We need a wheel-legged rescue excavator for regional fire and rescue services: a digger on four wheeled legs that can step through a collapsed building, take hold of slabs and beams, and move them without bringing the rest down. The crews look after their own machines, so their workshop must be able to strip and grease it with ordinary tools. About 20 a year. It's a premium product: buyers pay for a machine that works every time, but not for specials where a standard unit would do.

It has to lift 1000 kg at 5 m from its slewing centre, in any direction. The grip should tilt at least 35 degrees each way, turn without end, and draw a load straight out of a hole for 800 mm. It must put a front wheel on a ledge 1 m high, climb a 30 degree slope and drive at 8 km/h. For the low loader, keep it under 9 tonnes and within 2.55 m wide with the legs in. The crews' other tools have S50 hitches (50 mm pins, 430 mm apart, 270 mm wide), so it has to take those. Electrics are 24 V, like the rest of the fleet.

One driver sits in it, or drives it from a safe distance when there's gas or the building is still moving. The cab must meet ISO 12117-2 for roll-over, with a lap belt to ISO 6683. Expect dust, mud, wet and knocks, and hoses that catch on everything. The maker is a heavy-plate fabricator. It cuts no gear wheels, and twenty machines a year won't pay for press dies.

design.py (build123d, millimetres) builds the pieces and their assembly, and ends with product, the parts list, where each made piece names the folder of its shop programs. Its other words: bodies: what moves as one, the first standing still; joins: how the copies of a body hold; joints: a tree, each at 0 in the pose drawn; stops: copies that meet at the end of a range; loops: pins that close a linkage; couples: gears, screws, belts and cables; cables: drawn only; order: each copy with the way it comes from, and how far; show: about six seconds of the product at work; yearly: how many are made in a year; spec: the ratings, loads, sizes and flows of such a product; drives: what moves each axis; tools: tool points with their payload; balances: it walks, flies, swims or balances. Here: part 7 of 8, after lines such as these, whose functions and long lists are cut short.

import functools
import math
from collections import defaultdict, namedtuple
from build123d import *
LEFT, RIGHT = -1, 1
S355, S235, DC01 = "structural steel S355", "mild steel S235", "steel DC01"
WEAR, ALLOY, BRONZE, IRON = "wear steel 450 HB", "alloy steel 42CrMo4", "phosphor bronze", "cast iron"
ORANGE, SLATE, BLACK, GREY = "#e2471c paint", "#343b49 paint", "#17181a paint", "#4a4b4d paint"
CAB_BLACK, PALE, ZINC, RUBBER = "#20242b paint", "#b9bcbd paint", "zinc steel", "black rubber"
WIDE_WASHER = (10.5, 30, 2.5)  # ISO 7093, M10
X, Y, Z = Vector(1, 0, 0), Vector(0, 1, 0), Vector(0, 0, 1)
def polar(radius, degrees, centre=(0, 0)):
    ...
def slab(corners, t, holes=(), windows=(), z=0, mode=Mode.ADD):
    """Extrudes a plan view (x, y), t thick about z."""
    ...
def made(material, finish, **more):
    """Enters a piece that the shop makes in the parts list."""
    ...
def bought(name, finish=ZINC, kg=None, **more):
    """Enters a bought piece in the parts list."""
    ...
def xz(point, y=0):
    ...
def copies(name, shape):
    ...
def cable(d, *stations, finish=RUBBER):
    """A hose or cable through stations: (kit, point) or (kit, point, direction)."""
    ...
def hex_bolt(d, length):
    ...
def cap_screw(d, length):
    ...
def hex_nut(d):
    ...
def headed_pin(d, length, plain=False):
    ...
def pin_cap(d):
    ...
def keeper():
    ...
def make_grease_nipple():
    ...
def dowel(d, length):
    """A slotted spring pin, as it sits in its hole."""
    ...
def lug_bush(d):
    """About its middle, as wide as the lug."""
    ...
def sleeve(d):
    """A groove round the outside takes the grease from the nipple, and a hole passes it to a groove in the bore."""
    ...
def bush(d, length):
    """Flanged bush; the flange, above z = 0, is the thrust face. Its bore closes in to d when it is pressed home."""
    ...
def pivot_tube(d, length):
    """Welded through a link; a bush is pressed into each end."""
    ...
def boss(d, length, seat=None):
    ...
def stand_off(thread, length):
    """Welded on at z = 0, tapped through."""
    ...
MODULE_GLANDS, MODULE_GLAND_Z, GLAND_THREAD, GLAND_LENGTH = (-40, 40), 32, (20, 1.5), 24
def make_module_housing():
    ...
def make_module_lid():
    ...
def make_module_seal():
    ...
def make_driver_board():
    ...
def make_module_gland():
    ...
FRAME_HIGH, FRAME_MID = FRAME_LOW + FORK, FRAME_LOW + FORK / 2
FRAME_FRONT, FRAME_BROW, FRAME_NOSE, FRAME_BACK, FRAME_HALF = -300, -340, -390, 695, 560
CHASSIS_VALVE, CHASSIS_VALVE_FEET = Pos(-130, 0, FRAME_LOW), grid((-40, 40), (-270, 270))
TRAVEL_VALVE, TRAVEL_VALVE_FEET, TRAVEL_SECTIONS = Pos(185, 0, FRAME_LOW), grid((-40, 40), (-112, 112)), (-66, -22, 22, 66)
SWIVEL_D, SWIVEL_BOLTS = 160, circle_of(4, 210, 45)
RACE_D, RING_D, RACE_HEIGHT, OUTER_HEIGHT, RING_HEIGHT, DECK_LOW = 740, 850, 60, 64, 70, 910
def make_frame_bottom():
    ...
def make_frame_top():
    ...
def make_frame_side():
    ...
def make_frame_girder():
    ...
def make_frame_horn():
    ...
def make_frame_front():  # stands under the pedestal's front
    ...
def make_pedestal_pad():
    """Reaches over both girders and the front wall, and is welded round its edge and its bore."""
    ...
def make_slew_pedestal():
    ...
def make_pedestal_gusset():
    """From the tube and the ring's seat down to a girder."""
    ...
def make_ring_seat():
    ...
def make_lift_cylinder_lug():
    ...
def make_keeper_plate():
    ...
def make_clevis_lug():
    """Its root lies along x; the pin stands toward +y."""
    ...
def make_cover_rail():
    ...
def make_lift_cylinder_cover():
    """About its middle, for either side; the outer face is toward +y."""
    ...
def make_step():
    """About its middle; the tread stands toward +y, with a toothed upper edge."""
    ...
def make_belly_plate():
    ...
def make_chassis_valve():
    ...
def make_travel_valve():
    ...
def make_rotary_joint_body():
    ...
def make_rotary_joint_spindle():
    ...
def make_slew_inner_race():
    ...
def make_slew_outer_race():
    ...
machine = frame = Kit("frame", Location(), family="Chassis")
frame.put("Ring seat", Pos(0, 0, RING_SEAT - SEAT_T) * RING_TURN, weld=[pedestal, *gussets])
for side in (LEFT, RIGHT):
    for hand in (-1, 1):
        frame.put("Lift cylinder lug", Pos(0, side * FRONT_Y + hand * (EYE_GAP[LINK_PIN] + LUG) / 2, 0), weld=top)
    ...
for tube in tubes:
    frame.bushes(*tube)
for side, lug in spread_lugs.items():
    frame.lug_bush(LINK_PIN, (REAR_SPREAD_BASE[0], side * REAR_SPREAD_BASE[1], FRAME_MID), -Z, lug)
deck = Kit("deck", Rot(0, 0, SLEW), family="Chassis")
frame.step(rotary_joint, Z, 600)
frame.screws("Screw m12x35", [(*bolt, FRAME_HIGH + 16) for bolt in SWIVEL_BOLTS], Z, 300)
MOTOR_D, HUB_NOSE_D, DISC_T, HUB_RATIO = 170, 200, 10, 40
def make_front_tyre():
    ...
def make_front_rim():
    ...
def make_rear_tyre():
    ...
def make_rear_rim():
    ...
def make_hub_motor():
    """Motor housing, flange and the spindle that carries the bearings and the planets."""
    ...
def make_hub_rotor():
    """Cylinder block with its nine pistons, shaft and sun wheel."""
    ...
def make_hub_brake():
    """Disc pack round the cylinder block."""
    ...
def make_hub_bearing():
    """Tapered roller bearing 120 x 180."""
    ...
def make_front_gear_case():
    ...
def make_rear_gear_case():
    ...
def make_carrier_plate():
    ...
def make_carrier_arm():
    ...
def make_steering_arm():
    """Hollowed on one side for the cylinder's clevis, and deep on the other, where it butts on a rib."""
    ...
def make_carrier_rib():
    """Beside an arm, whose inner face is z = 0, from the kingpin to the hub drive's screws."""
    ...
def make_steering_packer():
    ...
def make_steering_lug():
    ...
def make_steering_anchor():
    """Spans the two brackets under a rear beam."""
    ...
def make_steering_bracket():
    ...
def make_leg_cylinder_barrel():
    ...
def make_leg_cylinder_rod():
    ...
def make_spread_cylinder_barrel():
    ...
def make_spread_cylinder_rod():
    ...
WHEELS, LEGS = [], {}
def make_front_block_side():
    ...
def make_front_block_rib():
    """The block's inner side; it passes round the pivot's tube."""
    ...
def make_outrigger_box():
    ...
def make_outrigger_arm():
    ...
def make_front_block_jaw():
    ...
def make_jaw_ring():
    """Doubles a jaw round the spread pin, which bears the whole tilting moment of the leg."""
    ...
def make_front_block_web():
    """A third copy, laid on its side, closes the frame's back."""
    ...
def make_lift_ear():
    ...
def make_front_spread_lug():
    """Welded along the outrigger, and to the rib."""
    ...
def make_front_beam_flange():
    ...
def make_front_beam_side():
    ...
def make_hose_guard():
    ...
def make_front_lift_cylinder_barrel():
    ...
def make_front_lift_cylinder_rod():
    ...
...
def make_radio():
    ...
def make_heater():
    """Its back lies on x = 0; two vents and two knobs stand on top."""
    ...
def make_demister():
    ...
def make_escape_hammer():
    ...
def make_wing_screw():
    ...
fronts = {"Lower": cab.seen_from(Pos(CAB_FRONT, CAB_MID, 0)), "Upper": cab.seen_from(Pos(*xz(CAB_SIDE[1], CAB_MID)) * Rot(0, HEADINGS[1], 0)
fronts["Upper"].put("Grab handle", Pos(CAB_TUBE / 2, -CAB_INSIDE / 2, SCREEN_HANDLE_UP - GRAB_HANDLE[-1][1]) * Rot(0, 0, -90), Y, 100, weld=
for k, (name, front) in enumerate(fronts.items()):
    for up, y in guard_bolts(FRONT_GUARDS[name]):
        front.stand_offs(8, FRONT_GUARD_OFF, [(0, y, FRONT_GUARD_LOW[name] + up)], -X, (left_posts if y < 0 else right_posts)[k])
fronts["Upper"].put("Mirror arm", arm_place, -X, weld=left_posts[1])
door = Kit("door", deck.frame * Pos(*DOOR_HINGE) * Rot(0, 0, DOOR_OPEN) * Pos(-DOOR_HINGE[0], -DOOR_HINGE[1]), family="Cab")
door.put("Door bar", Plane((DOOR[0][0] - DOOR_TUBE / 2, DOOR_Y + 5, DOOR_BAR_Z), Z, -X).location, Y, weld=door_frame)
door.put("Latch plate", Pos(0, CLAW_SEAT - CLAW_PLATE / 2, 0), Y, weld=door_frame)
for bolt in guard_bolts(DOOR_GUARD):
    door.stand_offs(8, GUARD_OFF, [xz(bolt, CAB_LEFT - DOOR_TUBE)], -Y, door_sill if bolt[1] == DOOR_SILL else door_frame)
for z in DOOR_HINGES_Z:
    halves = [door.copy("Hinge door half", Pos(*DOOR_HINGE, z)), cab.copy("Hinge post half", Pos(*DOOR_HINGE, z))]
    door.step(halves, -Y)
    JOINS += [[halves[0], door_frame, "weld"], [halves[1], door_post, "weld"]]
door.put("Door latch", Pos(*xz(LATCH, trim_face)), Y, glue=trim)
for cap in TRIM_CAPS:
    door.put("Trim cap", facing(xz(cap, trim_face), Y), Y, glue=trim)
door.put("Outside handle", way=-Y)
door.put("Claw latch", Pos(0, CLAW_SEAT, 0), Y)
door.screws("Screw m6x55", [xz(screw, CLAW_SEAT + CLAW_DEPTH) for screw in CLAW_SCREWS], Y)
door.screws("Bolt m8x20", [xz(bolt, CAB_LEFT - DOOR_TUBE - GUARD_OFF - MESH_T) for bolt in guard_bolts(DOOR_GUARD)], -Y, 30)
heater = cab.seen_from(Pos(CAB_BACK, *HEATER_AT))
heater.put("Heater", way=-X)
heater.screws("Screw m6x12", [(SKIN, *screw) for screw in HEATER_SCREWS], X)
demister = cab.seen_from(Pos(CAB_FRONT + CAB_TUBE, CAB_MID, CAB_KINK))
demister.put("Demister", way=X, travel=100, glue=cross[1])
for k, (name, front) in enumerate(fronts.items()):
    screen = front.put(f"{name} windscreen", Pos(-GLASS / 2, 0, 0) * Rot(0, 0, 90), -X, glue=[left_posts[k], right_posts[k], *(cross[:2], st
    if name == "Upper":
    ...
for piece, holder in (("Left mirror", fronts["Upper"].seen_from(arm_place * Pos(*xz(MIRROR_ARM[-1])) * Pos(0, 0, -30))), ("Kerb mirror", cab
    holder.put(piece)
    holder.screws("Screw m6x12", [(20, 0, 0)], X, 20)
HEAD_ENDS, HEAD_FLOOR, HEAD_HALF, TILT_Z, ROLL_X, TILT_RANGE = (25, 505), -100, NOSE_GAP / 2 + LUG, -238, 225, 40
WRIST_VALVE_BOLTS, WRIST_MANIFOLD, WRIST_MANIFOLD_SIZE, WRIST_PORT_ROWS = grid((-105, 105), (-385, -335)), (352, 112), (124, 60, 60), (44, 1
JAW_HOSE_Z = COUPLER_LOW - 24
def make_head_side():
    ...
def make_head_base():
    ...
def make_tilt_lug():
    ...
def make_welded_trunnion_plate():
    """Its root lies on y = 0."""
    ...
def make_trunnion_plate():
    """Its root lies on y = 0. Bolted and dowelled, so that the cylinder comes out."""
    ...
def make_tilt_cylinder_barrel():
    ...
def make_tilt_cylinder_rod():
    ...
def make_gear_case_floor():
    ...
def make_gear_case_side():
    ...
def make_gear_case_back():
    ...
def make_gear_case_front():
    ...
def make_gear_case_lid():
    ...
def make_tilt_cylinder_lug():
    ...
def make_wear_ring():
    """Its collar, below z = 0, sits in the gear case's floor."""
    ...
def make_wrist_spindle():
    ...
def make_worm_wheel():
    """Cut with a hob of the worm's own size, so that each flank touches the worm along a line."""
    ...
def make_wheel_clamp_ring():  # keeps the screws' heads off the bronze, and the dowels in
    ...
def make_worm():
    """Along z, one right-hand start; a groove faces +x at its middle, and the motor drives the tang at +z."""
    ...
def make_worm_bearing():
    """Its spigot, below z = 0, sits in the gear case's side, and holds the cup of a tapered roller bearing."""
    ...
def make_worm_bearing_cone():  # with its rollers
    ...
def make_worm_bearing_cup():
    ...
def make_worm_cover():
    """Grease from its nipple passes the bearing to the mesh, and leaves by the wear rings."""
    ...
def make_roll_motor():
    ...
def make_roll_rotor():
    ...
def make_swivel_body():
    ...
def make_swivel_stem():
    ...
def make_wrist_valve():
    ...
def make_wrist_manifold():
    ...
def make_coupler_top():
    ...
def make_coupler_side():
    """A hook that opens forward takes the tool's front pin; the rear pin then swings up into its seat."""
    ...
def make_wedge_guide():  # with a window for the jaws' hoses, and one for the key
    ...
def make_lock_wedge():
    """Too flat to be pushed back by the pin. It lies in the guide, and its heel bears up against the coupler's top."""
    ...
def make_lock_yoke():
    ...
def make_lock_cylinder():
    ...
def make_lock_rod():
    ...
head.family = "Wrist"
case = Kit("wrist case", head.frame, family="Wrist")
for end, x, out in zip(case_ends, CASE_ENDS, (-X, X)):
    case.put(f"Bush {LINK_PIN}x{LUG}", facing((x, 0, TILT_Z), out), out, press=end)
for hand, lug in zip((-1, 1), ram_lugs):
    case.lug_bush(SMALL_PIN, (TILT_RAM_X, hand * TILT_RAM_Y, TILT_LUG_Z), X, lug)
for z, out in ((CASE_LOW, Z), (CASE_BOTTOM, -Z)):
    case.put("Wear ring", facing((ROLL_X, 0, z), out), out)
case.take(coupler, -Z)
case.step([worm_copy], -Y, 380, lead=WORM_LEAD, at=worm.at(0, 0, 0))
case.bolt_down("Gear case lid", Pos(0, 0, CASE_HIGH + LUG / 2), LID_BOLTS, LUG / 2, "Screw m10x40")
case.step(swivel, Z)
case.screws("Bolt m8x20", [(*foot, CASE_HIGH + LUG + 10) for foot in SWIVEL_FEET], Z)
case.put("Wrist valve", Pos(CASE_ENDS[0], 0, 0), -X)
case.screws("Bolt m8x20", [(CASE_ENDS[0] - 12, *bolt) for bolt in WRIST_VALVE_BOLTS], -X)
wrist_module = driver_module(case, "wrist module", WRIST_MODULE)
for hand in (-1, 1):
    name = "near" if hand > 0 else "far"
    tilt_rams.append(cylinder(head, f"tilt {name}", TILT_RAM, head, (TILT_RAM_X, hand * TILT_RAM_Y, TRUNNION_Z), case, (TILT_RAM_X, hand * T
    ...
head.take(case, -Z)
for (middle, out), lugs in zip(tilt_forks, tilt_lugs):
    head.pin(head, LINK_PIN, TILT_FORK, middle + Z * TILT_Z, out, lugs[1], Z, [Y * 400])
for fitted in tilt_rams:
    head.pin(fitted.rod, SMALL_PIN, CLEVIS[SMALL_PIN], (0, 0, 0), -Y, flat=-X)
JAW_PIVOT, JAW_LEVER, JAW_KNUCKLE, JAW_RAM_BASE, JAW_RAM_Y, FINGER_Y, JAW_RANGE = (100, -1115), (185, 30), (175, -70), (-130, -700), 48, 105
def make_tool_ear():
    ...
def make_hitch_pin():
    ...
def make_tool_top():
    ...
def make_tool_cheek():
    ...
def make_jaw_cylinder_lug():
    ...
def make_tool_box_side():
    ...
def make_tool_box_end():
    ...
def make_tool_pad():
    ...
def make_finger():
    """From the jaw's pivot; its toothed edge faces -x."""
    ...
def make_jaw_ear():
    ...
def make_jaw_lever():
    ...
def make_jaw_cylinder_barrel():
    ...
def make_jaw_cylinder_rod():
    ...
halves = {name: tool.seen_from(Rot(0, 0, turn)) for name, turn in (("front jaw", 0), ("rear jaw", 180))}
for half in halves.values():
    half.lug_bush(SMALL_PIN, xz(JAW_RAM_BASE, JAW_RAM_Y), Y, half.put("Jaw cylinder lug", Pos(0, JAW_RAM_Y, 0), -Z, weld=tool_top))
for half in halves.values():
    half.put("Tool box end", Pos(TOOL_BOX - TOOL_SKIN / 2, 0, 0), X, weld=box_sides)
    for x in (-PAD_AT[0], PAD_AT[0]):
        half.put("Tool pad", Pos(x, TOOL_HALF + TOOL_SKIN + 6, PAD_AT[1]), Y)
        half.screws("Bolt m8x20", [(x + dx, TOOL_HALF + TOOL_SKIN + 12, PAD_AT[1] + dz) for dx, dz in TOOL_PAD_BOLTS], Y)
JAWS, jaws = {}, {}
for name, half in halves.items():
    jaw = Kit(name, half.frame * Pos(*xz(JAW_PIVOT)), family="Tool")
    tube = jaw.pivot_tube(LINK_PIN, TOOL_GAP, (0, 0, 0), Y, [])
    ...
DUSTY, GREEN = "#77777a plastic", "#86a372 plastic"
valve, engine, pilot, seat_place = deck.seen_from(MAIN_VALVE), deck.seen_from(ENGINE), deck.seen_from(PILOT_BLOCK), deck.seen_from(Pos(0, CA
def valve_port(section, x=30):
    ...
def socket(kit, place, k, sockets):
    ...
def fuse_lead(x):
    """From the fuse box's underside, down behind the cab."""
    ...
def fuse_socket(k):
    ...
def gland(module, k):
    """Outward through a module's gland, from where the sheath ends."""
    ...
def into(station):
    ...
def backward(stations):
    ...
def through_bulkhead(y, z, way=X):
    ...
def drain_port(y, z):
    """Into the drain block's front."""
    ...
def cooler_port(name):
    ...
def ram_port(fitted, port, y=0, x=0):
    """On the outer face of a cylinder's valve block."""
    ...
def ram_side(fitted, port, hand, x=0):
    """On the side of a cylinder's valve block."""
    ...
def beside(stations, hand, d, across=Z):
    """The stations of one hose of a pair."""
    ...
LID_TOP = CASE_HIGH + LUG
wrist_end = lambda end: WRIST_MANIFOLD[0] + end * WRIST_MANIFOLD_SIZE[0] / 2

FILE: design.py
cable(20, (head, (470, 55, HEAD_FLOOR), Z), (head, (470, 62, 20)), (head, (530, 80, 75), X), (head, (585, 90, 10), -Z), (head, (555, 115, -80)), (case, (510, 150, -225)), (case, (wrist_end(1), 128, LID_TOP + WRIST_PORT_ROWS[0]), -X), finish=GREEN)
for hand in (-1, 1):
    cable(18, (case, (wrist_end(1), hand * 100, LID_TOP + WRIST_PORT_ROWS[0]), X), (head, (528, hand * 88, -170), Z), (head, (522, hand * 35, -70)), (head, (430, hand * 28, -10)), (head, (365, hand * 30, -120), -Z), (case, (ROLL_X + 40, hand * 25, -225), -X))
    cable(14, (inner, (1300, hand * 40, 566), (1, 0, -0.2)), (inner, (1420, hand * 40, 490)), (inner, (1580, hand * 40, 442), X), (inner, (1720, hand * 40, 460)), (inner, (1790, hand * 40, 516), (1, 0, 1)))

# From the coupler, over the hitch's pins, to the jaw cylinders
for (name, half), other, (face, reach) in zip(halves.items(), list(JAWS)[::-1], ((150, 590), (10, 480))):
    for hand in (-1, 1):
        y = -JAW_RAM_Y + 12 * hand
        cable(14, (half, (face, 18 * hand, JAW_HOSE_Z), X), (half, (265, 22 * hand, JAW_HOSE_Z), X), (half, (reach - 70 + 25 * hand, 50 * hand, -620)), (half, (reach + 25 * hand, 20 * hand - 20, -730 + 25 * hand)),
              (half, (290, y, -785), -X), (half, (185, y, -885)), ram_port(JAWS[other], -1, 12 * hand))

# Upper body: suction, pressure, return, travel, slew, pilot, load-sensing and fuel lines
fuel_tank, oil_tank = (deck.seen_from(tank) for tank in TANKS)
OUTLET = (TANK_OUTLET[0], -TANK[1] / 2 - SOCKET_LENGTH, TANK_BASE + TANK_OUTLET[1])
cable(SUCTION_HOSE, (oil_tank, OUTLET, -Y), (deck, (325, 90, 1000), -Y), (deck, (320, -90, 1050)), (deck, (420, -310, 1165)), through_bulkhead(-395, 1205), (engine, (-81, -565, -50), (1, 0, 0.6)))
cable(TRUNK_HOSE, (engine, (0, -640, -95), -Z), (deck, (780, -478, 1190), -X), through_bulkhead(-470, 1205, -X), (deck, (300, -450, 1215)), (deck, (-100, -410, 1150)), (deck, (-370, -540, 1130)), (valve, (0, -168, 100), -Z))
cable(TRUNK_HOSE, (valve, (0, 168, 100), Z), (deck, (-380, -170, 1195)), (deck, (0, -120, 1220)), (deck, (450, -190, 1225)), through_bulkhead(-205, 1215), (deck, (700, -70, 1245), Y), (deck, (700, 400, 1240), Y), (deck, (770, 515, 1215)), cooler_port("oil"))
cable(TRUNK_HOSE, (deck, (COOLER.position.X - COOLER_HALF, 680, 1600), -X), (deck, (560, 680, 1600), -X), (oil_tank, (44, 0, 1598 - DECK_TOP), -X))
cable(38, (engine, (-70, 310, 350), Y), (deck, (750, 535, 1770)), cooler_port("top"))  # coolant
cable(38, (engine, (-125, 310, -50), Y), cooler_port("bottom"))
cable(8, (engine, (-135, -80, -85), -X), (deck, (665, 180, 1310)), (deck, (645, 400, 1380)), (deck, (670, 465, 1540)), (deck, FUEL_RETURN, -X), (deck, (-100, 500, 1598), -X), (fuel_tank, (44, 0, 1598 - DECK_TOP), -X))
cable(8, (fuel_tank, OUTLET, -Y), (deck, (-230, 130, 1000), -Y), (deck, (-100, 85, 1060)), (deck, (200, 85, 1120)), (deck, (480, 60, 1150)), (deck, (560, -150, 1175)), through_bulkhead(-190, 1180), (deck, (690, -130, 1290)), (engine, (-135, -120, -85), X))
for hand in (-1, 1):
    cable(TRUNK_HOSE, (engine, (-80, -745 + 18 * hand, -36), -X), through_bulkhead(-570 + 18 * hand, 1205, -X), (deck, (380, -480 + 22 * hand, 1165)), (deck, (200, -200, 1105 + 17 * hand)), (deck, (45, 0, 1105 + 17 * hand), -X))
    cable(20, (valve, (62, 160, 50 + 25 * hand), X), (deck, (-250, -130 + 10 * hand, 1070 + 20 * hand)), (deck, (-45, 0, 1105 + 20 * hand), X))
    cable(16, valve_port(3, 30 * hand), (deck, (-380, -330 + 15 * hand, 1215)), (deck, (-42, SLEW_DRIVE_AT[1] + 25 * hand, 1231), X))
cable(12, (engine, (-60, -938, 0), -X), (deck, (720, -690, 1270)), through_bulkhead(-630, 1230, -X), (deck, (300, -590, 1200)), (deck, (-40, -540, 1160)), (deck, (-90, -540, 1020)), (pilot, (45, 0, 45), -X))
cable(12, (pilot, (-45, 0, 45), -X), (valve, (62, -165, 45), -X))
cable(8, (pilot, (25, 40, 55), Y), (deck, (-150, -380, 1030)), (deck, (-140, -290, 1120)), (deck, (-66, SLEW_DRIVE_AT[1], 1150), X))  # slew brake
cable(8, (pilot, (25, 40, 25), Y), (deck, (-140, -380, 990)), (deck, (-130, -160, 1030)), (deck, (0, -45, 1075), Y))  # pilot oil for the chassis
cable(8, (valve, (62, 160, 90), X), (deck, (-250, -120, 1120)), (deck, (-90, -90, 1145)), (deck, (0, -45, 1145), Y))  # load sensing from the chassis
cable(8, (valve, (62, -160, 90), X), (deck, (-280, -450, 1090)), (deck, (0, -410, 1120)), (deck, (300, -410, 1160)), through_bulkhead(-440, 1240), (deck, (730, -440, 1400)), (engine, (-45, -600, 110), X))  # load sensing to the pump

# Drains: the chassis, the slew motor and the pilot block's tank port join the wrist's in the drain block. Its line and the pumps' own go to the oil tank past cooler and filter
cable(HOSE, (deck, (70, 0, 1010), X), (deck, (175, -25, 1000)), (deck, (285, -50, 990)), (deck, (365, -70, 990)), (deck.seen_from(DRAIN_BLOCK), (0, 45, 35), -Y))
cable(12, (deck, (66, SLEW_DRIVE_AT[1], 1190), X), (deck, (200, -275, 1060)), (deck, (340, -262, 995)), drain_port(-25, 58))
cable(12, (pilot, (45, 25, 25), X), (deck, (-60, -440, 955)), (deck, (150, -420, 950), X), (deck, (330, -380, 950)), drain_port(-25, 28))
from_block = [(deck.seen_from(DRAIN_BLOCK), (0, 0, 80), Z), (deck, (545, -260, 1160)), (deck, (570, -265, 1190)), (deck, (680, -270, 1290)), (deck, (690, -240, 1440)), (deck, (700, -80, DRAIN_DUCTS[0][2]), Y)]
from_pumps = [(engine, (0, -560, 140), Z), (deck, (830, -340, 1650)), (deck, (700, -150, DRAIN_DUCTS[1][2]), Y)]
for start, (x, y, z) in zip((from_block, from_pumps), DRAIN_DUCTS):
    cable(TRUNK_HOSE, *start, (deck, (708, y - 135, z), Y), (deck, (x, y, z), (-1, 0.3, 0)), (deck, (450, y + 5, z)), (deck, (270, y, z), -X), (oil_tank, (DRAIN_RISER[0] + 18, DRAIN_RISER[1], z - DECK_TOP), -X))

# The sump's drain, the radiator's overflow, the heater's water and the demister's air
cable(HOSE, (engine, (-98, -290, -185), -X), (deck, (745, -150, 1185)), (deck, (695, -300, 1185)), (deck, (615, -345, 1175)), (deck, (510, -340, 1060), -Z), (deck, (*SUMP_DRAIN[:2], DECK_LOW), -Z))
cable(10, (deck.seen_from(COOLER), (190, -35, COOLER_TOP + 12), -Y), (deck, xz(OVERFLOW_PORT, BAFFLE_Y), -Y), (deck, (1150, 440, 1815)), (engine.seen_from(Pos(*BOTTLE_AT)), (-25, -30, 70), -Z))
for hand in (-1, 1):
    x, y, z = Vector(HEATER_DUCT) + Y * (-10.5 * hand)
    cable(HOSE, (engine, (-55 + 25 * hand, -330, 250), -Y), (deck, (720, y, z + 10), -X), (deck, (x, y, z), -X), (deck, (CAB_BACK, y, z), -X))
cable(40, (heater, (-HEATER[0], 110, -100), -X), (deck, (230, -105, 1600)), (deck, (-60, 45, 1590), -X), (deck, (-300, 50, 1600), -X), (deck, (-540, 40, 1780)), (demister, (25, DEMISTER_HALF, 0), -Y))

# Upper body: batteries, fuse box, controller and valve driver
first, second = (deck.seen_from(battery) for battery in BATTERIES)
PLUS, MINUS = (-110, 58, 196), (110, 58, 196)
cable(14, (first, MINUS, Z), (deck, (112, -615, 1215)), (second, PLUS, -Z))
cable(14, (first, PLUS, Z), (deck, (55, -670, 1200)), (deck, (ISOLATOR[0], 55 - DECK_HALF, ISOLATOR[1]), -Y))
cable(14, (second, MINUS, Z), (deck, (200, -440, 1175)), (deck, (190, -400, 1080)), (deck, (190, -400, DECK_TOP), -Z))
switched = (deck, (ISOLATOR[0] + 31, 30 - DECK_HALF, ISOLATOR[1]), X)
cable(12, switched, (deck, (270, -690, 1170)), (deck, (460, -620, 1170)), *backward(fuse_socket(0)))
cable(14, switched, (deck, (280, -670, 1195)), (deck, (480, -400, 1235)), through_bulkhead(-300, 1200), (deck, (690, -170, 1270)), (engine, (-195, -270, -22), Z))  # starter
cable(14, (engine, (-148, -150, -40), -X), (deck, (670, 40, 1270)), (deck, (660, 60, BAY_TOP), -Z))  # earth strap past the rubber mounts
cable(10, (engine, (165, 140, 200), -Y), (engine, (270, 0, 0)), (engine, (170, -120, -190)), (engine, (80, -130, -210), -X), (engine, (-130, -140, -210), -X), (engine, (-200, -170, -140)), (deck, (670, -200, 1235)), through_bulkhead(-270, 1190, -X),
      (deck, (550, -450, 1150)), *backward(fuse_lead(-70)))  # alternator
cable(6, *fuse_lead(-40), (deck, (470, -520, 1200)), (deck, (FLOOR_DUCT[0], FLOOR_DUCT[1] + 12, 1260), Z), (deck, (FLOOR_DUCT[0], FLOOR_DUCT[1] + 12, 1500), Z), (seat_place, (285, 210, 1660)), (seat_place, (170, 280, 1690), -X))  # stop button and lock lever, to the safety relay
cable(10, *fuse_socket(1), (deck, (500, -520, 1060)), (deck, (340, -320, 965)), into(socket(deck, CONTROLLER, 2, 3)))
cable(10, socket(deck, CONTROLLER, 0, 3), (deck, (165, -330, 1010)), (deck, (0, -400, 1040)), (deck, (-150, -330, 1000)), (deck, (-245, -240, 990)), *backward(gland(deck_module, 1)))
cable(6, socket(deck, CONTROLLER, 1, 3), (deck, (200, -360, 1030)), (deck, (0, -380, 1070)), (deck, (-170, -290, 1000)), (deck.seen_from(IMU), (0, -24, 20), Y))
cable(10, *gland(deck_module, 0), (deck, (-320, -205, 965)), (valve, (108, 126, 50), -X))
cable(8, *gland(deck_module, 0), (deck, (-275, -300, 965)), (pilot, (-20, 40, 45), -Y))  # the slew brake's and the shut-off valve's coils
cable(6, (valve, (108, -90, 50), X), (deck, (-270, -430, 1040)), (deck, (0, -425, 1095)), (deck, (300, -425, 1140)), through_bulkhead(-515, 1235), (deck, (730, -570, 1420)), (engine, (-48, -790, 120), X))  # on to the travel pump's displacement control
cable(12, *fuse_socket(2), (deck, (490, -560, 1100)), (deck, (330, -300, 1090)), (deck, (130, -80, 1205)), (deck, (0, 0, 1160), -Z))
cable(8, (deck, (250, -140, 985), Z), (deck, (450, -210, 1110)), through_bulkhead(-250, 1230), (deck, (650, -50, 1300)), (engine, (-150, -50, -40), X))
cable(12, *fuse_lead(-10), (deck, (470, -540, 1180)), (deck, (*FLOOR_DUCT[:2], 1250), Z), (deck, (*FLOOR_DUCT[:2], 1300), Z), (deck, (330, -400, 1410)), (deck.seen_from(COMPUTER), (-60, 0, 85), -Z))

# Cab and roof
cable(8, (deck.seen_from(COMPUTER), (-12, 0, 85), Z), (deck, (365, CAB_MID, 1440), Y), (deck.seen_from(RADIO), (12, 0, 60), -Z))
cable(10, (deck.seen_from(COMPUTER), (12, -40, 85), Z), (seat_place, (290, -250, 1600)), (seat_place, (170, -280, 1690), -X))
for pedal in PEDALS:
    cable(6, (deck.seen_from(pedal), (45, 0, 14), X), (deck, (-390, pedal.position.Y - 15, 1298), -Y), (deck, (-385, -610, 1295), -Y), (deck, (-320, -660, 1292), X), (deck, (100, -660, 1290), X), into(socket(deck, COMPUTER, 3, 4)))
cable(6, (deck.seen_from(Pos(*REAR_CAMERA)), (-12, 0, 10), -X), (deck, (1250, REAR_CAMERA[1], 1270)), (deck, (1100, -540, 1175)), (deck, (760, -530, 1165), -X), through_bulkhead(-520, 1180, -X), (deck, (420, -420, 1200)),
      (deck, (FLOOR_DUCT[0], FLOOR_DUCT[1] - 14, 1270), Z), (deck, (310, -430, 1400)), (deck.seen_from(COMPUTER), (-36, -40, 85), -Z))
cable(5, (door, (-548, GLASS_Y + 14, 1668), -Z), (door, (-570, CLAW_SEAT + 14, CLAW_Z + 35), -Z))  # from the inner handle, behind the trim, to the claw
cable(6, *fuse_lead(20), (deck, (470, -560, 1170)), (deck, (FLOOR_DUCT[0] + 13, FLOOR_DUCT[1], 1260), Z), (deck, (FLOOR_DUCT[0] + 13, FLOOR_DUCT[1], 1330), Z), (heater, (-80, -40, -HEATER[2] / 2), Z))  # blower
STUD_END = RACK_TOP + PLATFORM_T - STUD_LENGTH
up_the_back = [(deck, (440, CAB_Y[0] + 42, 1750), Z), (deck, (440, CAB_Y[0] + 42, 2600), Z), (deck, (290, CAB_MID - 215, 2715), Y - X), (deck, (*ROOF_DUCT[:2], 2790), Z), (deck, (*ROOF_DUCT[:2], RACK_TOP + 10), Z)]  # beside the rear window
cable(12, (deck.seen_from(COMPUTER), (-36, 40, 85), Z), *up_the_back, (deck, (150, RACK_MID, 3015)), (deck, (PTZ_AT[0] + 114, RACK_MID, 3035), -X))
for k, spot in enumerate([*WHIPS, *STUBS]):
    cable(5, (deck.seen_from(RADIO), (36, 10 * k - 20, 60), Z), *up_the_back[:4], (deck, ((ROOF_DUCT[0] + spot[0]) / 2, (ROOF_DUCT[1] + spot[1]) / 2, 2855)), (deck, (*spot, STUD_END), Z))
roof_feed = (deck.seen_from(COMPUTER), (-60, 40, 85), Z), *up_the_back[:4]
cable(6, *roof_feed, (deck, (300, RACK_MID - 25, 2845), X), (deck, (*ROOF_LAMP, STUD_END), Z))
cable(5, *roof_feed, (deck, (100, -520, 2825)), (deck, (-60, -690, 2835)), (deck, (RAIL_CAMERA[0] + 23, RAIL_CAMERA[1] - 10, RAIL_CAMERA[2]), -X))
for x in ROOF_CAMERAS:
    cable(5, *roof_feed, (deck, (170, -520, 2815)), (deck, (x, CAB_Y[0] + 23, ROOF_TOP + 8), -Y))
cable(6, *roof_feed, (deck, (120, -520, 2815)), (deck, (-60, -778, ROOF_TOP + 4), -X), (deck, (-590, -778, ROOF_TOP + 5), -X), (fronts["Upper"], (-14, -385, 830), -Z), (fronts["Upper"], (-10, -385, 220), -Z),
      (fronts["Upper"], (-18, WIPER_AT[0] - 22, WIPER_AT[1]), Y))
cable(10, (deck.seen_from(COMPUTER), (-84, 40, 85), Z), *up_the_back[:4], (deck, (60, RACK_MID, 2880), -X), (deck, (RACK[0] - PLATFORM_T, RACK_MID, RACK_LOW + 35), -X))

# Inside each driver module: the cores, from the end of the sheath to the plugs for supply and bus, coils, stroke sensors and pickups
for module in (leg_module, travel_module, deck_module, wrist_module):
    for k, plug in ((1, (30, -32, 38)), (0, (-22, 32, 23)), (0, (23, 32, 23)), (0, (-8, -34, 20)), (0, (-32, -34, 20))):
        cable(3, into(gland(module, k)[0]), (module, ((MODULE_GLANDS[k] + plug[0]) / 2, max(plug[1] - 25, -28), 46)), (module, plug, -Z))

# Chassis: from the rotary joint, pressure and return to the legs' valve bank and the two 400 bar lines to the travel valve; from these a pair of hoses to each cylinder and wheel motor
bank, travel = frame.seen_from(CHASSIS_VALVE), frame.seen_from(TRAVEL_VALVE)
joint_port = lambda degrees, z: (frame, (*polar(SWIVEL_D / 2, degrees), z), Vector(*polar(1, degrees)))
for hand in (-1, 1):
    cable(20, joint_port(115 * hand, 550), (frame, (-80, hand * 215, 545)), (bank, (20, hand * 236, 100), -Z))
    cable(TRUNK_HOSE, joint_port(75 * hand, 510), (frame, (85, hand * 170, 470)), (frame, (175, hand * 160, 415)), (travel, (0, hand * 96, 55), -hand * Y))
cable(8, joint_port(180, 560), (frame, (-125, -60, 555)), (frame, (-130, -180, 530)), (bank, (0, -240, 100), -Z))  # load sensing
cable(8, joint_port(0, 560), (frame, (170, 0, 520)), (travel, (0, 0, 85), -Z))  # pilot oil, for the brakes and the shift
cable(HOSE, joint_port(25, 530), (frame, (240, 30, 562), X), (frame, (315, 10, 487), -Z), (travel, (48, 0, 72), -X))  # the brakes' return and the wheel motors' drain
for module, hand, coils in ((leg_module, -1, (bank, (108, -90, 50), -X)), (travel_module, 1, (travel, (-78, 22, 45), X))):
    cable(10, (frame, (0, hand * 30, FRAME_HIGH - 110), -Z), (frame, (72 + hand * 20, hand * 75, 420)), *backward(gland(module, 1)))
    cable(10, *gland(module, 0), coils)
for name, leg in LEGS.items():
    side, out = (LEFT if "left" in name else RIGHT), leg.out
    through_front = lambda y, z: [(frame, (FRAME_FRONT + 20, side * y, z), -X), (frame, (-420, side * (y - 15), z + 50))]
    to_top = lambda y: [(frame, (-40, side * (y - 90), 545)), (frame, (200, side * y, 556), X)]
    through_top = lambda x, y: [(frame, (x - 75, side * y, 550), X), (frame, (x, side * y, 620), Z)]
    through_block = lambda y: [(leg.block, (-40, y, 668)), (leg.block, (REAR_WEB_X, y, 670), X)]
    for hand, d in ((-1, HOSE), (1, HOSE), (-2.4, 12), (2.4, 10)):  # the third drains the motor's case; the last releases the brake and shifts the motor, and has the pickup's lead in its sleeve
        wheel_y = side * abs(TRAVEL_SECTIONS[0 if "front" in name else 1])
        section = (travel, {HOSE: (22 * hand, wheel_y, 100), 12: (-42, wheel_y + side * 12, 85), 10: (0, wheel_y, 85)}[d], Z)
        motor = (leg.carrier, (-MOTOR_D / 2, out * (140 if d == HOSE else 170), hand * (25 if d == HOSE else 5)), X)
        if "front" in name:
            cable(d, section, (frame, (120, side * (135 + 12 * hand), 525)), (frame, (-30, side * (135 + 12 * hand), 530)), *through_front(90 + 12 * hand, 535), (leg.block, (70, -out * (325 - 12 * hand), 335)), (leg.beam, (260, -out * 140 + 14 * hand, 117)),
                  (leg.beam, (480, 12 * hand, 115), X), (leg.beam, (1110, 12 * hand, 113), X), (leg.beam, (1205 - 12 * out * hand, out * 105, 114)), (leg.carrier, (-165, out * 95, 25 * hand + 20)), motor)
        else:
            cable(d, section, (frame, (280, side * (110 - 12 * hand), 555)), *through_top(480 + 12 * hand, 240), *through_block(13 * hand), (leg.beam, (100, 30 * hand, 140)), (leg.beam, (420, out * 110, 150 + 12 * hand + 70 * (d == 12))), (leg.beam, (640, out * 200, 20 + 12 * hand)), motor)
    for hand in (-1, 1):
        section = lambda k: (bank, (30 * hand, side * (36 * k + 18), 120), Z)
        spreader, steerer = (ram_port(fitted, 1, 11 * hand) for fitted in (leg.spread, leg.steer))
        if "front" in name:
            cable(14, section(0), *beside([*through_front(45, 510), (leg.block, (200, -out * 380, 270)), (leg.beam, (500, -out * 290, 150))], hand, 14), steerer)
            cable(14, section(1), *beside([*through_front(75, 505), (leg.block, (210, -out * 370, 230))], hand, 14), spreader)
            cable(16, section(2), *beside([(frame, (20, side * 150, 555)), (frame, (385, side * 205, 552), X), (frame, (465, side * 205, 615), Z), (frame, (410, side * 285, 690)), (frame, (315, side * 360, 660))], hand, 16, Y),
                  ram_side(leg.lift, -1, side, 12 * hand))
        else:
            cable(14, section(3), *beside([(frame, (60, side * 120, 540)), (frame, (260, side * 95, 490))], hand, 14), spreader)
            cable(16, section(4), *beside([*to_top(212), *through_top(490, 212), *through_block(-out * 48), (leg.block, (380, -out * 78, 600))], hand, 16, Y), ram_side(leg.lift, -1, -out, 12 * hand))
            cable(14, section(5), *beside([*to_top(245), *through_top(445, 245), *through_block(out * 48), (leg.beam, (150, -out * 100, 155)), (leg.beam, (330, -out * 190, 0))], hand, 14, Y), steerer)


# ======================================================================== sizes of bolts, pins, bushes and bosses in use
@made(S355, ORANGE, folder="boss_45x45")
def make_arm_boss_45x45():
    return boss(45, 45)


@made(S355, ORANGE, folder="boss_45x75")
def make_arm_boss_45x75():
    return boss(45, 75)


@made(S355, ORANGE, folder="boss_60x44")
def make_arm_boss_60x44():
    return boss(60, 44)


@made(S355, ORANGE, folder="boss_60x75")
def make_arm_boss_60x75():
    return boss(60, 75)


@made(S355, ORANGE, folder="keeper")
def make_arm_keeper():
    return keeper()


@made(S355, ORANGE, folder="pivot_tube_45x163")
def make_arm_pivot_tube_45x163():
    return pivot_tube(45, 163)


@made(S355, ORANGE, folder="pivot_tube_60x233")
def make_arm_pivot_tube_60x233():
    return pivot_tube(60, 233)


@made(S235, ORANGE, folder="stand_off_m8x69")
def make_arm_stand_off_m8x69():
    return stand_off(8, 69)


@bought("ISO4017 M8x20")
def make_bolt_m8x20():
    return hex_bolt(8, 20)


@bought("ISO4017 M10x25")
def make_bolt_m10x25():
    return hex_bolt(10, 25)


@bought("ISO4017 M12x30")
def make_bolt_m12x30():
    return hex_bolt(12, 30)


@bought("ISO4017 M16x30")
def make_bolt_m16x30():
    return hex_bolt(16, 30)


@bought("ISO4017 M16x90")
def make_bolt_m16x90():
    return hex_bolt(16, 90)


@bought("ISO4017 M20x50")
def make_bolt_m20x50():
    return hex_bolt(20, 50)


@made(BRONZE, "bronze")
def make_bush_45x20():
    return bush(45, 20)


@made(BRONZE, "bronze")
def make_bush_45x40():
    return bush(45, 40)


@made(BRONZE, "bronze")
def make_bush_60x50():
    return bush(60, 50)


@made(BRONZE, "bronze")
def make_bush_80x70():
    return bush(80, 70)


@made(S235, CAB_BLACK, folder="stand_off_m8x20")
def make_cab_stand_off_m8x20():
    return stand_off(8, 20)


@made(S235, CAB_BLACK, folder="stand_off_m8x50")
def make_cab_stand_off_m8x50():
    return stand_off(8, 50)


@made(S355, SLATE, folder="boss_45x75")
def make_chassis_boss_45x75():
    return boss(45, 75)


@made(S355, SLATE, folder="boss_45x105")
def make_chassis_boss_45x105():
    return boss(45, 105)


@made(S355, SLATE, folder="boss_60x105")
def make_chassis_boss_60x105():
    return boss(60, 105)


@made(S355, SLATE, folder="keeper")
def make_chassis_keeper():
    return keeper()


@made(S355, SLATE, folder="pivot_tube_60x213")
def make_chassis_pivot_tube_60x213():
    return pivot_tube(60, 213)


@made(S355, SLATE, folder="pivot_tube_60x273")
def make_chassis_pivot_tube_60x273():
    return pivot_tube(60, 273)


@made(S355, SLATE, folder="pivot_tube_80x213")
def make_chassis_pivot_tube_80x213():
    return pivot_tube(80, 213)


@made(S355, SLATE, folder="pivot_tube_80x373")
def make_chassis_pivot_tube_80x373():
    return pivot_tube(80, 373)


@made(S235, SLATE, folder="stand_off_m8x30")
def make_chassis_stand_off_m8x30():
    return stand_off(8, 30)


@bought("spring pin ISO 8752 16 x 50, slotted, heavy duty", "steel", material="spring steel")
def make_dowel_16x50():
    return dowel(16, 50)


@bought("hardened steel bush 30 x 40 x 20, with grease grooves", "steel", material="bearing steel 100Cr6")
def make_lug_bush_30():
    return lug_bush(30)


@bought("hardened steel bush 45 x 55 x 20, with grease grooves", "steel", material="bearing steel 100Cr6")
def make_lug_bush_45():
    return lug_bush(45)


@bought("ISO4032 M12")
def make_nut_m12():
    return hex_nut(12)


@made(ALLOY, ZINC)
def make_pin_30x56():
    return headed_pin(30, 56)


@made(ALLOY, ZINC)
def make_pin_30x270():
    return headed_pin(30, 270)


@made(ALLOY, ZINC)
def make_pin_45x64():
    return headed_pin(45, 64)


@made(ALLOY, ZINC)
def make_pin_45x100():
    return headed_pin(45, 100)


@made(ALLOY, ZINC)
def make_pin_45x150():
    return headed_pin(45, 150)


@made(ALLOY, ZINC)
def make_pin_45x210():
    return headed_pin(45, 210)


@made(ALLOY, ZINC)
def make_pin_45x270():
    return headed_pin(45, 270)


@made(ALLOY, ZINC)
def make_pin_45x320():
    return headed_pin(45, 320)


@made(ALLOY, ZINC)
def make_pin_60x168():
    return headed_pin(60, 168)


@made(ALLOY, ZINC)
def make_pin_60x230():
    return headed_pin(60, 230)


@made(ALLOY, ZINC)
def make_pin_60x260():
    return headed_pin(60, 260)


@made(ALLOY, ZINC)
def make_pin_60x290():
    return headed_pin(60, 290)


@made(ALLOY, ZINC)
def make_pin_60x320():
    return headed_pin(60, 320)


@made(ALLOY, ZINC)
def make_pin_80x300():
    return headed_pin(80, 300)


@made(ALLOY, ZINC)
def make_pin_80x430():
    return headed_pin(80, 430)


@made(S355, ZINC)
def make_pin_cap_30():
    return pin_cap(30)


@made(S355, ZINC)
def make_pin_cap_45():
    return pin_cap(45)


@made(S355, ZINC)
def make_pin_cap_60():
    return pin_cap(60)


@made(S355, ZINC)
def make_pin_cap_80():
    return pin_cap(80)


@made(ALLOY, ZINC)
def make_plain_pin_45x210():
    return headed_pin(45, 210, plain=True)


@bought("ISO4762 M3x8")
def make_screw_m3x8():
    return cap_screw(3, 8)


@bought("ISO4762 M4x10")
def make_screw_m4x10():
    return cap_screw(4, 10)


@bought("ISO4762 M6x12")
def make_screw_m6x12():
    return cap_screw(6, 12)


@bought("ISO4762 M6x55")
def make_screw_m6x55():
    return cap_screw(6, 55)


@bought("ISO4762 M8x12")
def make_screw_m8x12():
    return cap_screw(8, 12)


@bought("ISO4762 M10x30")
def make_screw_m10x30():
    return cap_screw(10, 30)


@bought("ISO4762 M10x40")
def make_screw_m10x40():
    return cap_screw(10, 40)


@bought("ISO4762 M12x35")
def make_screw_m12x35():
    return cap_screw(12, 35)


@bought("ISO4762 M12x100")
def make_screw_m12x100():
    return cap_screw(12, 100)


@bought("ISO4762 M16x40")
def make_screw_m16x40():
    return cap_screw(16, 40)


@bought("ISO4762 M16x70")
def make_screw_m16x70():
    return cap_screw(16, 70)


@bought("bronze bush ISO 4379 C 30 x 38 x 30, with grease grooves and hole", "bronze", material=BRONZE)
def make_sleeve_30():
    return sleeve(30)


@bought("bronze bush ISO 4379 C 45 x 55 x 50, with grease grooves and hole", "bronze", material=BRONZE)
def make_sleeve_45():
    return sleeve(45)


@made(S355, BLACK, folder="pivot_tube_45x273")
def make_tool_pivot_tube_45x273():
    return pivot_tube(45, 273)


@bought("wide washer ISO 7093, 10.5 x 30 x 2.5", ZINC, 0.012)
def make_washer_m10():
    bore, outside, t = WIDE_WASHER
    with BuildPart() as p:
        slab(outside, t, holes=[(0, 0, bore)], z=t / 2)
    return p.part


if __name__ == "__main__":
    assembly = Compound(children=[
        *copies("Grease nipple", make_grease_nipple()),  # Grease nipple
        *copies("Module housing", make_module_housing()),  # Module housing
        *copies("Module lid", make_module_lid()),  # Module lid
        *copies("Module seal", make_module_seal()),  # Module seal
        *copies("Driver board", make_driver_board()),  # Driver board
        *copies("Module gland", make_module_gland()),  # Module gland
        *copies("Frame bottom", make_frame_bottom()),  # Frame bottom
        *copies("Frame top", make_frame_top()),  # Frame top
        *copies("Frame side", make_frame_side()),  # Frame side
        *copies("Frame girder", make_frame_girder()),  # Frame girder
        *copies("Frame horn", make_frame_horn()),  # Frame horn
        *copies("Frame front", make_frame_front()),  # Frame front
        *copies("Pedestal pad", make_pedestal_pad()),  # Pedestal pad
        *copies("Slew pedestal", make_slew_pedestal()),  # Slew pedestal
        *copies("Pedestal gusset", make_pedestal_gusset()),  # Pedestal gusset
        *copies("Ring seat", make_ring_seat()),  # Ring seat
        *copies("Lift cylinder lug", make_lift_cylinder_lug()),  # Lift cylinder lug
        *copies("Keeper plate", make_keeper_plate()),  # Keeper plate
        *copies("Clevis lug", make_clevis_lug()),  # Clevis lug
        *copies("Cover rail", make_cover_rail()),  # Cover rail
        *copies("Lift cylinder cover", make_lift_cylinder_cover()),  # Lift cylinder cover
        *copies("Step", make_step()),  # Step
        *copies("Belly plate", make_belly_plate()),  # Belly plate
        *copies("Chassis valve", make_chassis_valve()),  # Chassis valve
        *copies("Travel valve", make_travel_valve()),  # Travel valve
        *copies("Rotary joint body", make_rotary_joint_body()),  # Rotary joint body
        *copies("Rotary joint spindle", make_rotary_joint_spindle()),  # Rotary joint spindle
        *copies("Slew inner race", make_slew_inner_race()),  # Slew inner race
        *copies("Slew outer race", make_slew_outer_race()),  # Slew outer race
        *copies("Front tyre", make_front_tyre()),  # Front tyre
        *copies("Front rim", make_front_rim()),  # Front rim
        *copies("Rear tyre", make_rear_tyre()),  # Rear tyre
        *copies("Rear rim", make_rear_rim()),  # Rear rim
        *copies("Hub motor", make_hub_motor()),  # Hub motor
        *copies("Hub rotor", make_hub_rotor()),  # Hub rotor
        *copies("Hub brake", make_hub_brake()),  # Hub brake

        *copies("Hub bearing", make_hub_bearing()),  # Hub bearing
        *copies("Front gear case", make_front_gear_case()),  # Front gear case
        *copies("Rear gear case", make_rear_gear_case()),  # Rear gear case
        *copies("Carrier plate", make_carrier_plate()),  # Carrier plate
        *copies("Carrier arm", make_carrier_arm()),  # Carrier arm
        *copies("Steering arm", make_steering_arm()),  # Steering arm
        *copies("Carrier rib", make_carrier_rib()),  # Carrier rib
        *copies("Steering packer", make_steering_packer()),  # Steering packer
        *copies("Steering lug", make_steering_lug()),  # Steering lug
        *copies("Steering anchor", make_steering_anchor()),  # Steering anchor
        *copies("Steering bracket", make_steering_bracket()),  # Steering bracket
        *copies("Leg cylinder barrel", make_leg_cylinder_barrel()),  # Leg cylinder barrel
        *copies("Leg cylinder rod", make_leg_cylinder_rod()),  # Leg cylinder rod
        *copies("Spread cylinder barrel", make_spread_cylinder_barrel()),  # Spread cylinder barrel
        *copies("Spread cylinder rod", make_spread_cylinder_rod()),  # Spread cylinder rod
        *copies("Front block side", make_front_block_side()),  # Front block side
        *copies("Front block rib", make_front_block_rib()),  # Front block rib
        *copies("Outrigger box", make_outrigger_box()),  # Outrigger box
        *copies("Outrigger arm", make_outrigger_arm()),  # Outrigger arm
        *copies("Front block jaw", make_front_block_jaw()),  # Front block jaw
        *copies("Jaw ring", make_jaw_ring()),  # Jaw ring
        *copies("Front block web", make_front_block_web()),  # Front block web
        *copies("Lift ear", make_lift_ear()),  # Lift ear
        *copies("Front spread lug", make_front_spread_lug()),  # Front spread lug
        *copies("Front beam flange", make_front_beam_flange()),  # Front beam flange
        *copies("Front beam side", make_front_beam_side()),  # Front beam side
        *copies("Hose guard", make_hose_guard()),  # Hose guard
        *copies("Front lift cylinder barrel", make_front_lift_cylinder_barrel()),  # Front lift cylinder barrel
        *copies("Front lift cylinder rod", make_front_lift_cylinder_rod()),  # Front lift cylinder rod
        *copies("Rear block side", make_rear_block_side()),  # Rear block side
        *copies("Rear block jaw", make_rear_block_jaw()),  # Rear block jaw
        *copies("Rear block web", make_rear_block_web()),  # Rear block web
        *copies("Rear spread lever", make_rear_spread_lever()),  # Rear spread lever
        *copies("Rear block saddle", make_rear_block_saddle()),  # Rear block saddle
        *copies("Rear beam side", make_rear_beam_side()),  # Rear beam side
        *copies("Rear beam flange", make_rear_beam_flange()),  # Rear beam flange
        *copies("Rear beam collar", make_rear_beam_collar()),  # Rear beam collar
        *copies("Foot socket", make_foot_socket()),  # Foot socket
        *copies("Foot ear", make_foot_ear()),  # Foot ear
        *copies("Rear rod lug", make_rear_rod_lug()),  # Rear rod lug
        *copies("Kingpin shelf", make_kingpin_shelf()),  # Kingpin shelf
        *copies("Kingpin web", make_kingpin_web()),  # Kingpin web
        *copies("Rear cylinder guard", make_rear_cylinder_guard()),  # Rear cylinder guard
        *copies("Rear lift cylinder barrel", make_rear_lift_cylinder_barrel()),  # Rear lift cylinder barrel
        *copies("Rear lift cylinder rod", make_rear_lift_cylinder_rod()),  # Rear lift cylinder rod
        *copies("Deck plate", make_deck_plate()),  # Deck plate
        *copies("Deck ring", make_deck_ring()),  # Deck ring
        *copies("Tower", make_tower()),  # Tower
        *copies("Tower ring", make_tower_ring()),  # Tower ring
        *copies("Boom cylinder lug", make_boom_cylinder_lug()),  # Boom cylinder lug
        *copies("Torque plate", make_torque_plate()),  # Torque plate
        *copies("Bulkhead", make_bulkhead()),  # Bulkhead
        *copies("Engine floor", make_engine_floor()),  # Engine floor
        *copies("Engine floor gusset", make_engine_floor_gusset()),  # Engine floor gusset
        *copies("Hood bracket", make_hood_bracket()),  # Hood bracket
        *copies("Firewall", make_firewall()),  # Firewall
        *copies("Left skirt", make_left_skirt()),  # Left skirt
        *copies("Right skirt", make_right_skirt()),  # Right skirt
        *copies("Step well", make_step_well()),  # Step well
        *copies("Front cover", make_front_cover()),  # Front cover
        *copies("Front bumper", make_front_bumper()),  # Front bumper
        *copies("Step bumper", make_step_bumper()),  # Step bumper
        *copies("Left bumper", make_left_bumper()),  # Left bumper
        *copies("Right bumper", make_right_bumper()),  # Right bumper
        *copies("Short bumper", make_short_bumper()),  # Short bumper
        *copies("Bumper end", make_bumper_end()),  # Bumper end
        *copies("Cab post", make_cab_post()),  # Cab post
        *copies("Cab post cap", make_cab_post_cap()),  # Cab post cap
        *copies("Cab mount", make_cab_mount()),  # Cab mount
        *copies("Rubber mount", make_rubber_mount()),  # Rubber mount
        *copies("Counterweight", make_counterweight()),  # Counterweight
        *copies("Reflector", make_reflector()),  # Reflector
        *copies("Rear camera", make_rear_camera()),  # Rear camera
        *copies("Rating plate", make_rating_plate()),  # Rating plate
        *copies("Slew gearbox", make_slew_gearbox()),  # Slew gearbox
        *copies("Slew pinion", make_slew_pinion()),  # Slew pinion
        *copies("Slew motor", make_slew_motor()),  # Slew motor
        *copies("Slew rotor", make_slew_rotor()),  # Slew rotor
        *copies("Engine", make_engine()),  # Engine
        *copies("Pumps", make_pumps()),  # Pumps
        *copies("Cooler", make_cooler()),  # Cooler
        *copies("Cooler baffle", make_cooler_baffle()),  # Cooler baffle
        *copies("Coolant bottle", make_coolant_bottle()),  # Coolant bottle
        *copies("Main valve", make_main_valve()),  # Main valve
        *copies("Pilot block", make_pilot_block()),  # Pilot block
        *copies("Drain block", make_drain_block()),  # Drain block
        *copies("Battery", make_battery()),  # Battery
        *copies("Fuse box", make_fuse_box()),  # Fuse box
        *copies("Controller", make_controller()),  # Controller
        *copies("Inertial sensor", make_inertial_sensor()),  # Inertial sensor
        *copies("Isolator", make_isolator()),  # Isolator
        *copies("Boom side", make_boom_side()),  # Boom side
        *copies("Boom foot side", make_boom_foot_side()),  # Boom foot side
        *copies("Boom inner lug", make_boom_inner_lug()),  # Boom inner lug
        *copies("Window doubler", make_window_doubler()),  # Window doubler
        *copies("Boom top", make_boom_top()),  # Boom top
        *copies("Boom bottom", make_boom_bottom()),  # Boom bottom
        *copies("Boom bulkhead", make_boom_bulkhead()),  # Boom bulkhead
        *copies("Boom cheek", make_boom_cheek()),  # Boom cheek
        *copies("Hose guide", make_hose_guide()),  # Hose guide
        *copies("Boom hose bridge", make_boom_hose_bridge()),  # Boom hose bridge
        *copies("Stick hose clamp", make_stick_hose_clamp()),  # Stick hose clamp
        *copies("Boom cylinder barrel", make_boom_cylinder_barrel()),  # Boom cylinder barrel
        *copies("Boom cylinder rod", make_boom_cylinder_rod()),  # Boom cylinder rod
        *copies("Stick cylinder barrel", make_stick_cylinder_barrel()),  # Stick cylinder barrel
        *copies("Stick cylinder rod", make_stick_cylinder_rod()),  # Stick cylinder rod
        *copies("Stick side", make_stick_side()),  # Stick side
        *copies("Stick inner lug", make_stick_inner_lug()),  # Stick inner lug
        *copies("Stick doubler", make_stick_doubler()),  # Stick doubler
        *copies("Hose clamp foot", make_hose_clamp_foot()),  # Hose clamp foot
        *copies("Stick top", make_stick_top()),  # Stick top
        *copies("Stick bottom", make_stick_bottom()),  # Stick bottom
        *copies("Stick end", make_stick_end()),  # Stick end
        *copies("Stick collar", make_stick_collar()),  # Stick collar
        *copies("Collar rib", make_collar_rib()),  # Collar rib
        *copies("Stick loop", make_stick_loop()),  # Stick loop
        *copies("Flat pad", make_flat_pad()),  # Flat pad
        *copies("Mouth peg", make_mouth_peg()),  # Mouth peg
        *copies("Tail peg", make_tail_peg()),  # Tail peg
        *copies("Telescope cylinder barrel", make_telescope_cylinder_barrel()),  # Telescope cylinder barrel
        *copies("Telescope cylinder rod", make_telescope_cylinder_rod()),  # Telescope cylinder rod
        *copies("Inner stick side", make_inner_stick_side()),  # Inner stick side
        *copies("Inner stick flange", make_inner_stick_flange()),  # Inner stick flange
        *copies("Inner stick end", make_inner_stick_end()),  # Inner stick end
        *copies("Gooseneck", make_gooseneck()),  # Gooseneck
        *copies("Gooseneck doubler", make_gooseneck_doubler()),  # Gooseneck doubler
        *copies("Guard tray", make_guard_tray()),  # Guard tray
        *copies("Guard side", make_guard_side()),  # Guard side
        *copies("Guard top", make_guard_top()),  # Guard top
        *copies("Manifold", make_manifold()),  # Manifold
        *copies("Rocker", make_rocker()),  # Rocker
        *copies("Tool link side", make_tool_link_side()),  # Tool link side
        *copies("Tool link web", make_tool_link_web()),  # Tool link web
        *copies("Knee boss", make_knee_boss()),  # Knee boss
        *copies("Tool cylinder barrel", make_tool_cylinder_barrel()),  # Tool cylinder barrel
        *copies("Tool cylinder rod", make_tool_cylinder_rod()),  # Tool cylinder rod
        *copies("Tank base", make_tank_base()),  # Tank base
        *copies("Tank wall", make_tank_wall()),  # Tank wall
        *copies("Tank outlet wall", make_tank_outlet_wall()),  # Tank outlet wall
        *copies("Tank socket", make_tank_socket()),  # Tank socket
        *copies("Tank drain", make_tank_drain()),  # Tank drain
        *copies("Tank lid", make_tank_lid()),  # Tank lid
        *copies("Tank top", make_tank_top()),  # Tank top
        *copies("Fuel filler", make_fuel_filler()),  # Fuel filler
        *copies("Return filter", make_return_filter()),  # Return filter
        *copies("Hood wall", make_hood_wall()),  # Hood wall
        *copies("Engine door", make_engine_door()),  # Engine door
        *copies("Engine hinge post", make_engine_hinge_post()),  # Engine hinge post
        *copies("Engine hinge leaf", make_engine_hinge_leaf()),  # Engine hinge leaf
        *copies("Cam lock body", make_cam_lock_body()),  # Cam lock body
        *copies("Cam lock plug", make_cam_lock_plug()),  # Cam lock plug
        *copies("Cam lock tongue", make_cam_lock_tongue()),  # Cam lock tongue
        *copies("Hood rim", make_hood_rim()),  # Hood rim
        *copies("Hood cap", make_hood_cap()),  # Hood cap
        *copies("Cap flange", make_cap_flange()),  # Cap flange
        *copies("Cap bead", make_cap_bead()),  # Cap bead
        *copies("Left panel", make_left_panel()),  # Left panel
        *copies("Cover lock", make_cover_lock()),  # Cover lock
        *copies("Right panel", make_right_panel()),  # Right panel
        *copies("Tank cover", make_tank_cover()),  # Tank cover
        *copies("Tank cover side", make_tank_cover_side()),  # Tank cover side
        *copies("Lower front post", make_lower_front_post()),  # Lower front post
        *copies("Upper front post", make_upper_front_post()),  # Upper front post
        *copies("Roof rail", make_roof_rail()),  # Roof rail
        *copies("Rear post", make_rear_post()),  # Rear post
        *copies("Door post", make_door_post()),  # Door post
        *copies("Cab sill", make_cab_sill()),  # Cab sill
        *copies("Cab cross tube", make_cab_cross_tube()),  # Cab cross tube
        *copies("Screen strip", make_screen_strip()),  # Screen strip
        *copies("Door corner", make_door_corner()),  # Door corner
        *copies("Cab foot", make_cab_foot()),  # Cab foot
        *copies("Cab floor", make_cab_floor()),  # Cab floor
        *copies("Floor rib", make_floor_rib()),  # Floor rib
        *copies("Pedal plate", make_pedal_plate()),  # Pedal plate
        *copies("Seat hatch", make_seat_hatch()),  # Seat hatch
        *copies("Floor hatch", make_floor_hatch()),  # Floor hatch
        *copies("Cab roof", make_cab_roof()),  # Cab roof
        *copies("Left skin", make_left_skin()),  # Left skin
        *copies("Right skin", make_right_skin()),  # Right skin
        *copies("Rear skin", make_rear_skin()),  # Rear skin
        *copies("Left glass", make_left_glass()),  # Left glass
        *copies("Sash frame", make_sash_frame()),  # Sash frame
        *copies("Right glass", make_right_glass()),  # Right glass
        *copies("Sliding glass", make_sliding_glass()),  # Sliding glass
        *copies("Rear glass", make_rear_glass()),  # Rear glass
        *copies("Roof glass", make_roof_glass()),  # Roof glass
        *copies("Lower windscreen", make_lower_windscreen()),  # Lower windscreen
        *copies("Upper windscreen", make_upper_windscreen()),  # Upper windscreen
        *copies("Door glass", make_door_glass()),  # Door glass
        *copies("Door glazing", make_door_glazing()),  # Door glazing
        *copies("Left guard", make_left_guard()),  # Left guard
        *copies("Right guard", make_right_guard()),  # Right guard
        *copies("Rear guard", make_rear_guard()),  # Rear guard
        *copies("Door guard", make_door_guard()),  # Door guard
        *copies("Lower guard", make_lower_guard()),  # Lower guard
        *copies("Upper guard", make_upper_guard()),  # Upper guard
        *copies("Lower hoop", make_lower_hoop()),  # Lower hoop
        *copies("Upper hoop", make_upper_hoop()),  # Upper hoop
        *copies("Door frame", make_door_frame()),  # Door frame
        *copies("Door sill", make_door_sill()),  # Door sill
        *copies("Door bar", make_door_bar()),  # Door bar
        *copies("Door trim", make_door_trim()),  # Door trim
        *copies("Latch plate", make_latch_plate()),  # Latch plate
        *copies("Claw latch", make_claw_latch()),  # Claw latch
        *copies("Striker", make_striker()),  # Striker
        *copies("Door latch", make_door_latch()),  # Door latch
        *copies("Trim cap", make_trim_cap()),  # Trim cap
        *copies("Outside handle", make_outside_handle()),  # Outside handle
        *copies("Grab handle", make_grab_handle()),  # Grab handle
        *copies("Hinge post half", make_hinge_post_half()),  # Hinge post half
        *copies("Hinge door half", make_hinge_door_half()),  # Hinge door half
        *copies("Door buffer", make_door_buffer()),  # Door buffer
        *copies("Mirror arm", make_mirror_arm()),  # Mirror arm
        *copies("Mirror pole", make_mirror_pole()),  # Mirror pole
        *copies("Left mirror", make_left_mirror()),  # Left mirror
        *copies("Kerb mirror", make_kerb_mirror()),  # Kerb mirror
        *copies("Wiper", make_wiper()),  # Wiper
        *copies("Grommet", make_grommet()),  # Grommet
        *copies("Lifting eye", make_lifting_eye()),  # Lifting eye
        *copies("Grille bar", make_grille_bar()),  # Grille bar
        *copies("Rack foot", make_rack_foot()),  # Rack foot
        *copies("Rack rail", make_rack_rail()),  # Rack rail
        *copies("Rack platform", make_rack_platform()),  # Rack platform
        *copies("Rack front", make_rack_front()),  # Rack front
        *copies("Camera pedestal", make_camera_pedestal()),  # Camera pedestal
        *copies("Camera head", make_camera_head()),  # Camera head
        *copies("Long antenna", make_long_antenna()),  # Long antenna
        *copies("Stub antenna", make_stub_antenna()),  # Stub antenna
        *copies("Roof lamp", make_roof_lamp()),  # Roof lamp
        *copies("Side camera", make_side_camera()),  # Side camera
        *copies("Sensor bar", make_sensor_bar()),  # Sensor bar
        *copies("Front lamp", make_front_lamp()),  # Front lamp
        *copies("Seat base", make_seat_base()),  # Seat base
        *copies("Seat base side", make_seat_base_side()),  # Seat base side
        *copies("Seat base cover", make_seat_base_cover()),  # Seat base cover
        *copies("Seat", make_seat()),  # Seat
        *copies("Seat belt", make_seat_belt()),  # Seat belt
        *copies("Console", make_console()),  # Console
        *copies("Joystick", make_joystick()),  # Joystick
        *copies("Lock lever", make_lock_lever()),  # Lock lever
        *copies("Stop button", make_stop_button()),  # Stop button
        *copies("Pedal", make_pedal()),  # Pedal
        *copies("Computer", make_computer()),  # Computer
        *copies("Radio", make_radio()),  # Radio
        *copies("Heater", make_heater()),  # Heater
        *copies("Demister", make_demister()),  # Demister
        *copies("Escape hammer", make_escape_hammer()),  # Escape hammer
        *copies("Wing screw", make_wing_screw()),  # Wing screw
        *copies("Head side", make_head_side()),  # Head side
        *copies("Head base", make_head_base()),  # Head base
        *copies("Tilt lug", make_tilt_lug()),  # Tilt lug
        *copies("Welded trunnion plate", make_welded_trunnion_plate()),  # Welded trunnion plate
        *copies("Trunnion plate", make_trunnion_plate()),  # Trunnion plate
        *copies("Tilt cylinder barrel", make_tilt_cylinder_barrel()),  # Tilt cylinder barrel
        *copies("Tilt cylinder rod", make_tilt_cylinder_rod()),  # Tilt cylinder rod
        *copies("Gear case floor", make_gear_case_floor()),  # Gear case floor
        *copies("Gear case side", make_gear_case_side()),  # Gear case side
        *copies("Gear case back", make_gear_case_back()),  # Gear case back
        *copies("Gear case front", make_gear_case_front()),  # Gear case front
        *copies("Gear case lid", make_gear_case_lid()),  # Gear case lid
        *copies("Tilt cylinder lug", make_tilt_cylinder_lug()),  # Tilt cylinder lug
        *copies("Wear ring", make_wear_ring()),  # Wear ring
        *copies("Wrist spindle", make_wrist_spindle()),  # Wrist spindle
        *copies("Worm wheel", make_worm_wheel()),  # Worm wheel
        *copies("Wheel clamp ring", make_wheel_clamp_ring()),  # Wheel clamp ring
        *copies("Worm", make_worm()),  # Worm
        *copies("Worm bearing", make_worm_bearing()),  # Worm bearing
        *copies("Worm bearing cone", make_worm_bearing_cone()),  # Worm bearing cone
        *copies("Worm bearing cup", make_worm_bearing_cup()),  # Worm bearing cup
        *copies("Worm cover", make_worm_cover()),  # Worm cover
        *copies("Roll motor", make_roll_motor()),  # Roll motor
        *copies("Roll rotor", make_roll_rotor()),  # Roll rotor
        *copies("Swivel body", make_swivel_body()),  # Swivel body
        *copies("Swivel stem", make_swivel_stem()),  # Swivel stem
        *copies("Wrist valve", make_wrist_valve()),  # Wrist valve
        *copies("Wrist manifold", make_wrist_manifold()),  # Wrist manifold
        *copies("Coupler top", make_coupler_top()),  # Coupler top
        *copies("Coupler side", make_coupler_side()),  # Coupler side
        *copies("Wedge guide", make_wedge_guide()),  # Wedge guide
        *copies("Lock wedge", make_lock_wedge()),  # Lock wedge
        *copies("Lock yoke", make_lock_yoke()),  # Lock yoke
        *copies("Lock cylinder", make_lock_cylinder()),  # Lock cylinder
        *copies("Lock rod", make_lock_rod()),  # Lock rod
        *copies("Tool ear", make_tool_ear()),  # Tool ear
        *copies("Hitch pin", make_hitch_pin()),  # Hitch pin
        *copies("Tool top", make_tool_top()),  # Tool top
        *copies("Tool cheek", make_tool_cheek()),  # Tool cheek
        *copies("Jaw cylinder lug", make_jaw_cylinder_lug()),  # Jaw cylinder lug
        *copies("Tool box side", make_tool_box_side()),  # Tool box side
        *copies("Tool box end", make_tool_box_end()),  # Tool box end
        *copies("Tool pad", make_tool_pad()),  # Tool pad
        *copies("Finger", make_finger()),  # Finger
        *copies("Jaw ear", make_jaw_ear()),  # Jaw ear
        *copies("Jaw lever", make_jaw_lever()),  # Jaw lever
        *copies("Jaw cylinder barrel", make_jaw_cylinder_barrel()),  # Jaw cylinder barrel
        *copies("Jaw cylinder rod", make_jaw_cylinder_rod()),  # Jaw cylinder rod
        *copies("Arm boss 45x45", make_arm_boss_45x45()),  # Arm boss 45x45
        *copies("Arm boss 45x75", make_arm_boss_45x75()),  # Arm boss 45x75
        *copies("Arm boss 60x44", make_arm_boss_60x44()),  # Arm boss 60x44
        *copies("Arm boss 60x75", make_arm_boss_60x75()),  # Arm boss 60x75
        *copies("Arm keeper", make_arm_keeper()),  # Arm keeper
        *copies("Arm pivot tube 45x163", make_arm_pivot_tube_45x163()),  # Arm pivot tube 45x163
        *copies("Arm pivot tube 60x233", make_arm_pivot_tube_60x233()),  # Arm pivot tube 60x233
        *copies("Arm stand off m8x69", make_arm_stand_off_m8x69()),  # Arm stand off m8x69
        *copies("Bolt m8x20", make_bolt_m8x20()),  # Bolt m8x20
        *copies("Bolt m10x25", make_bolt_m10x25()),  # Bolt m10x25
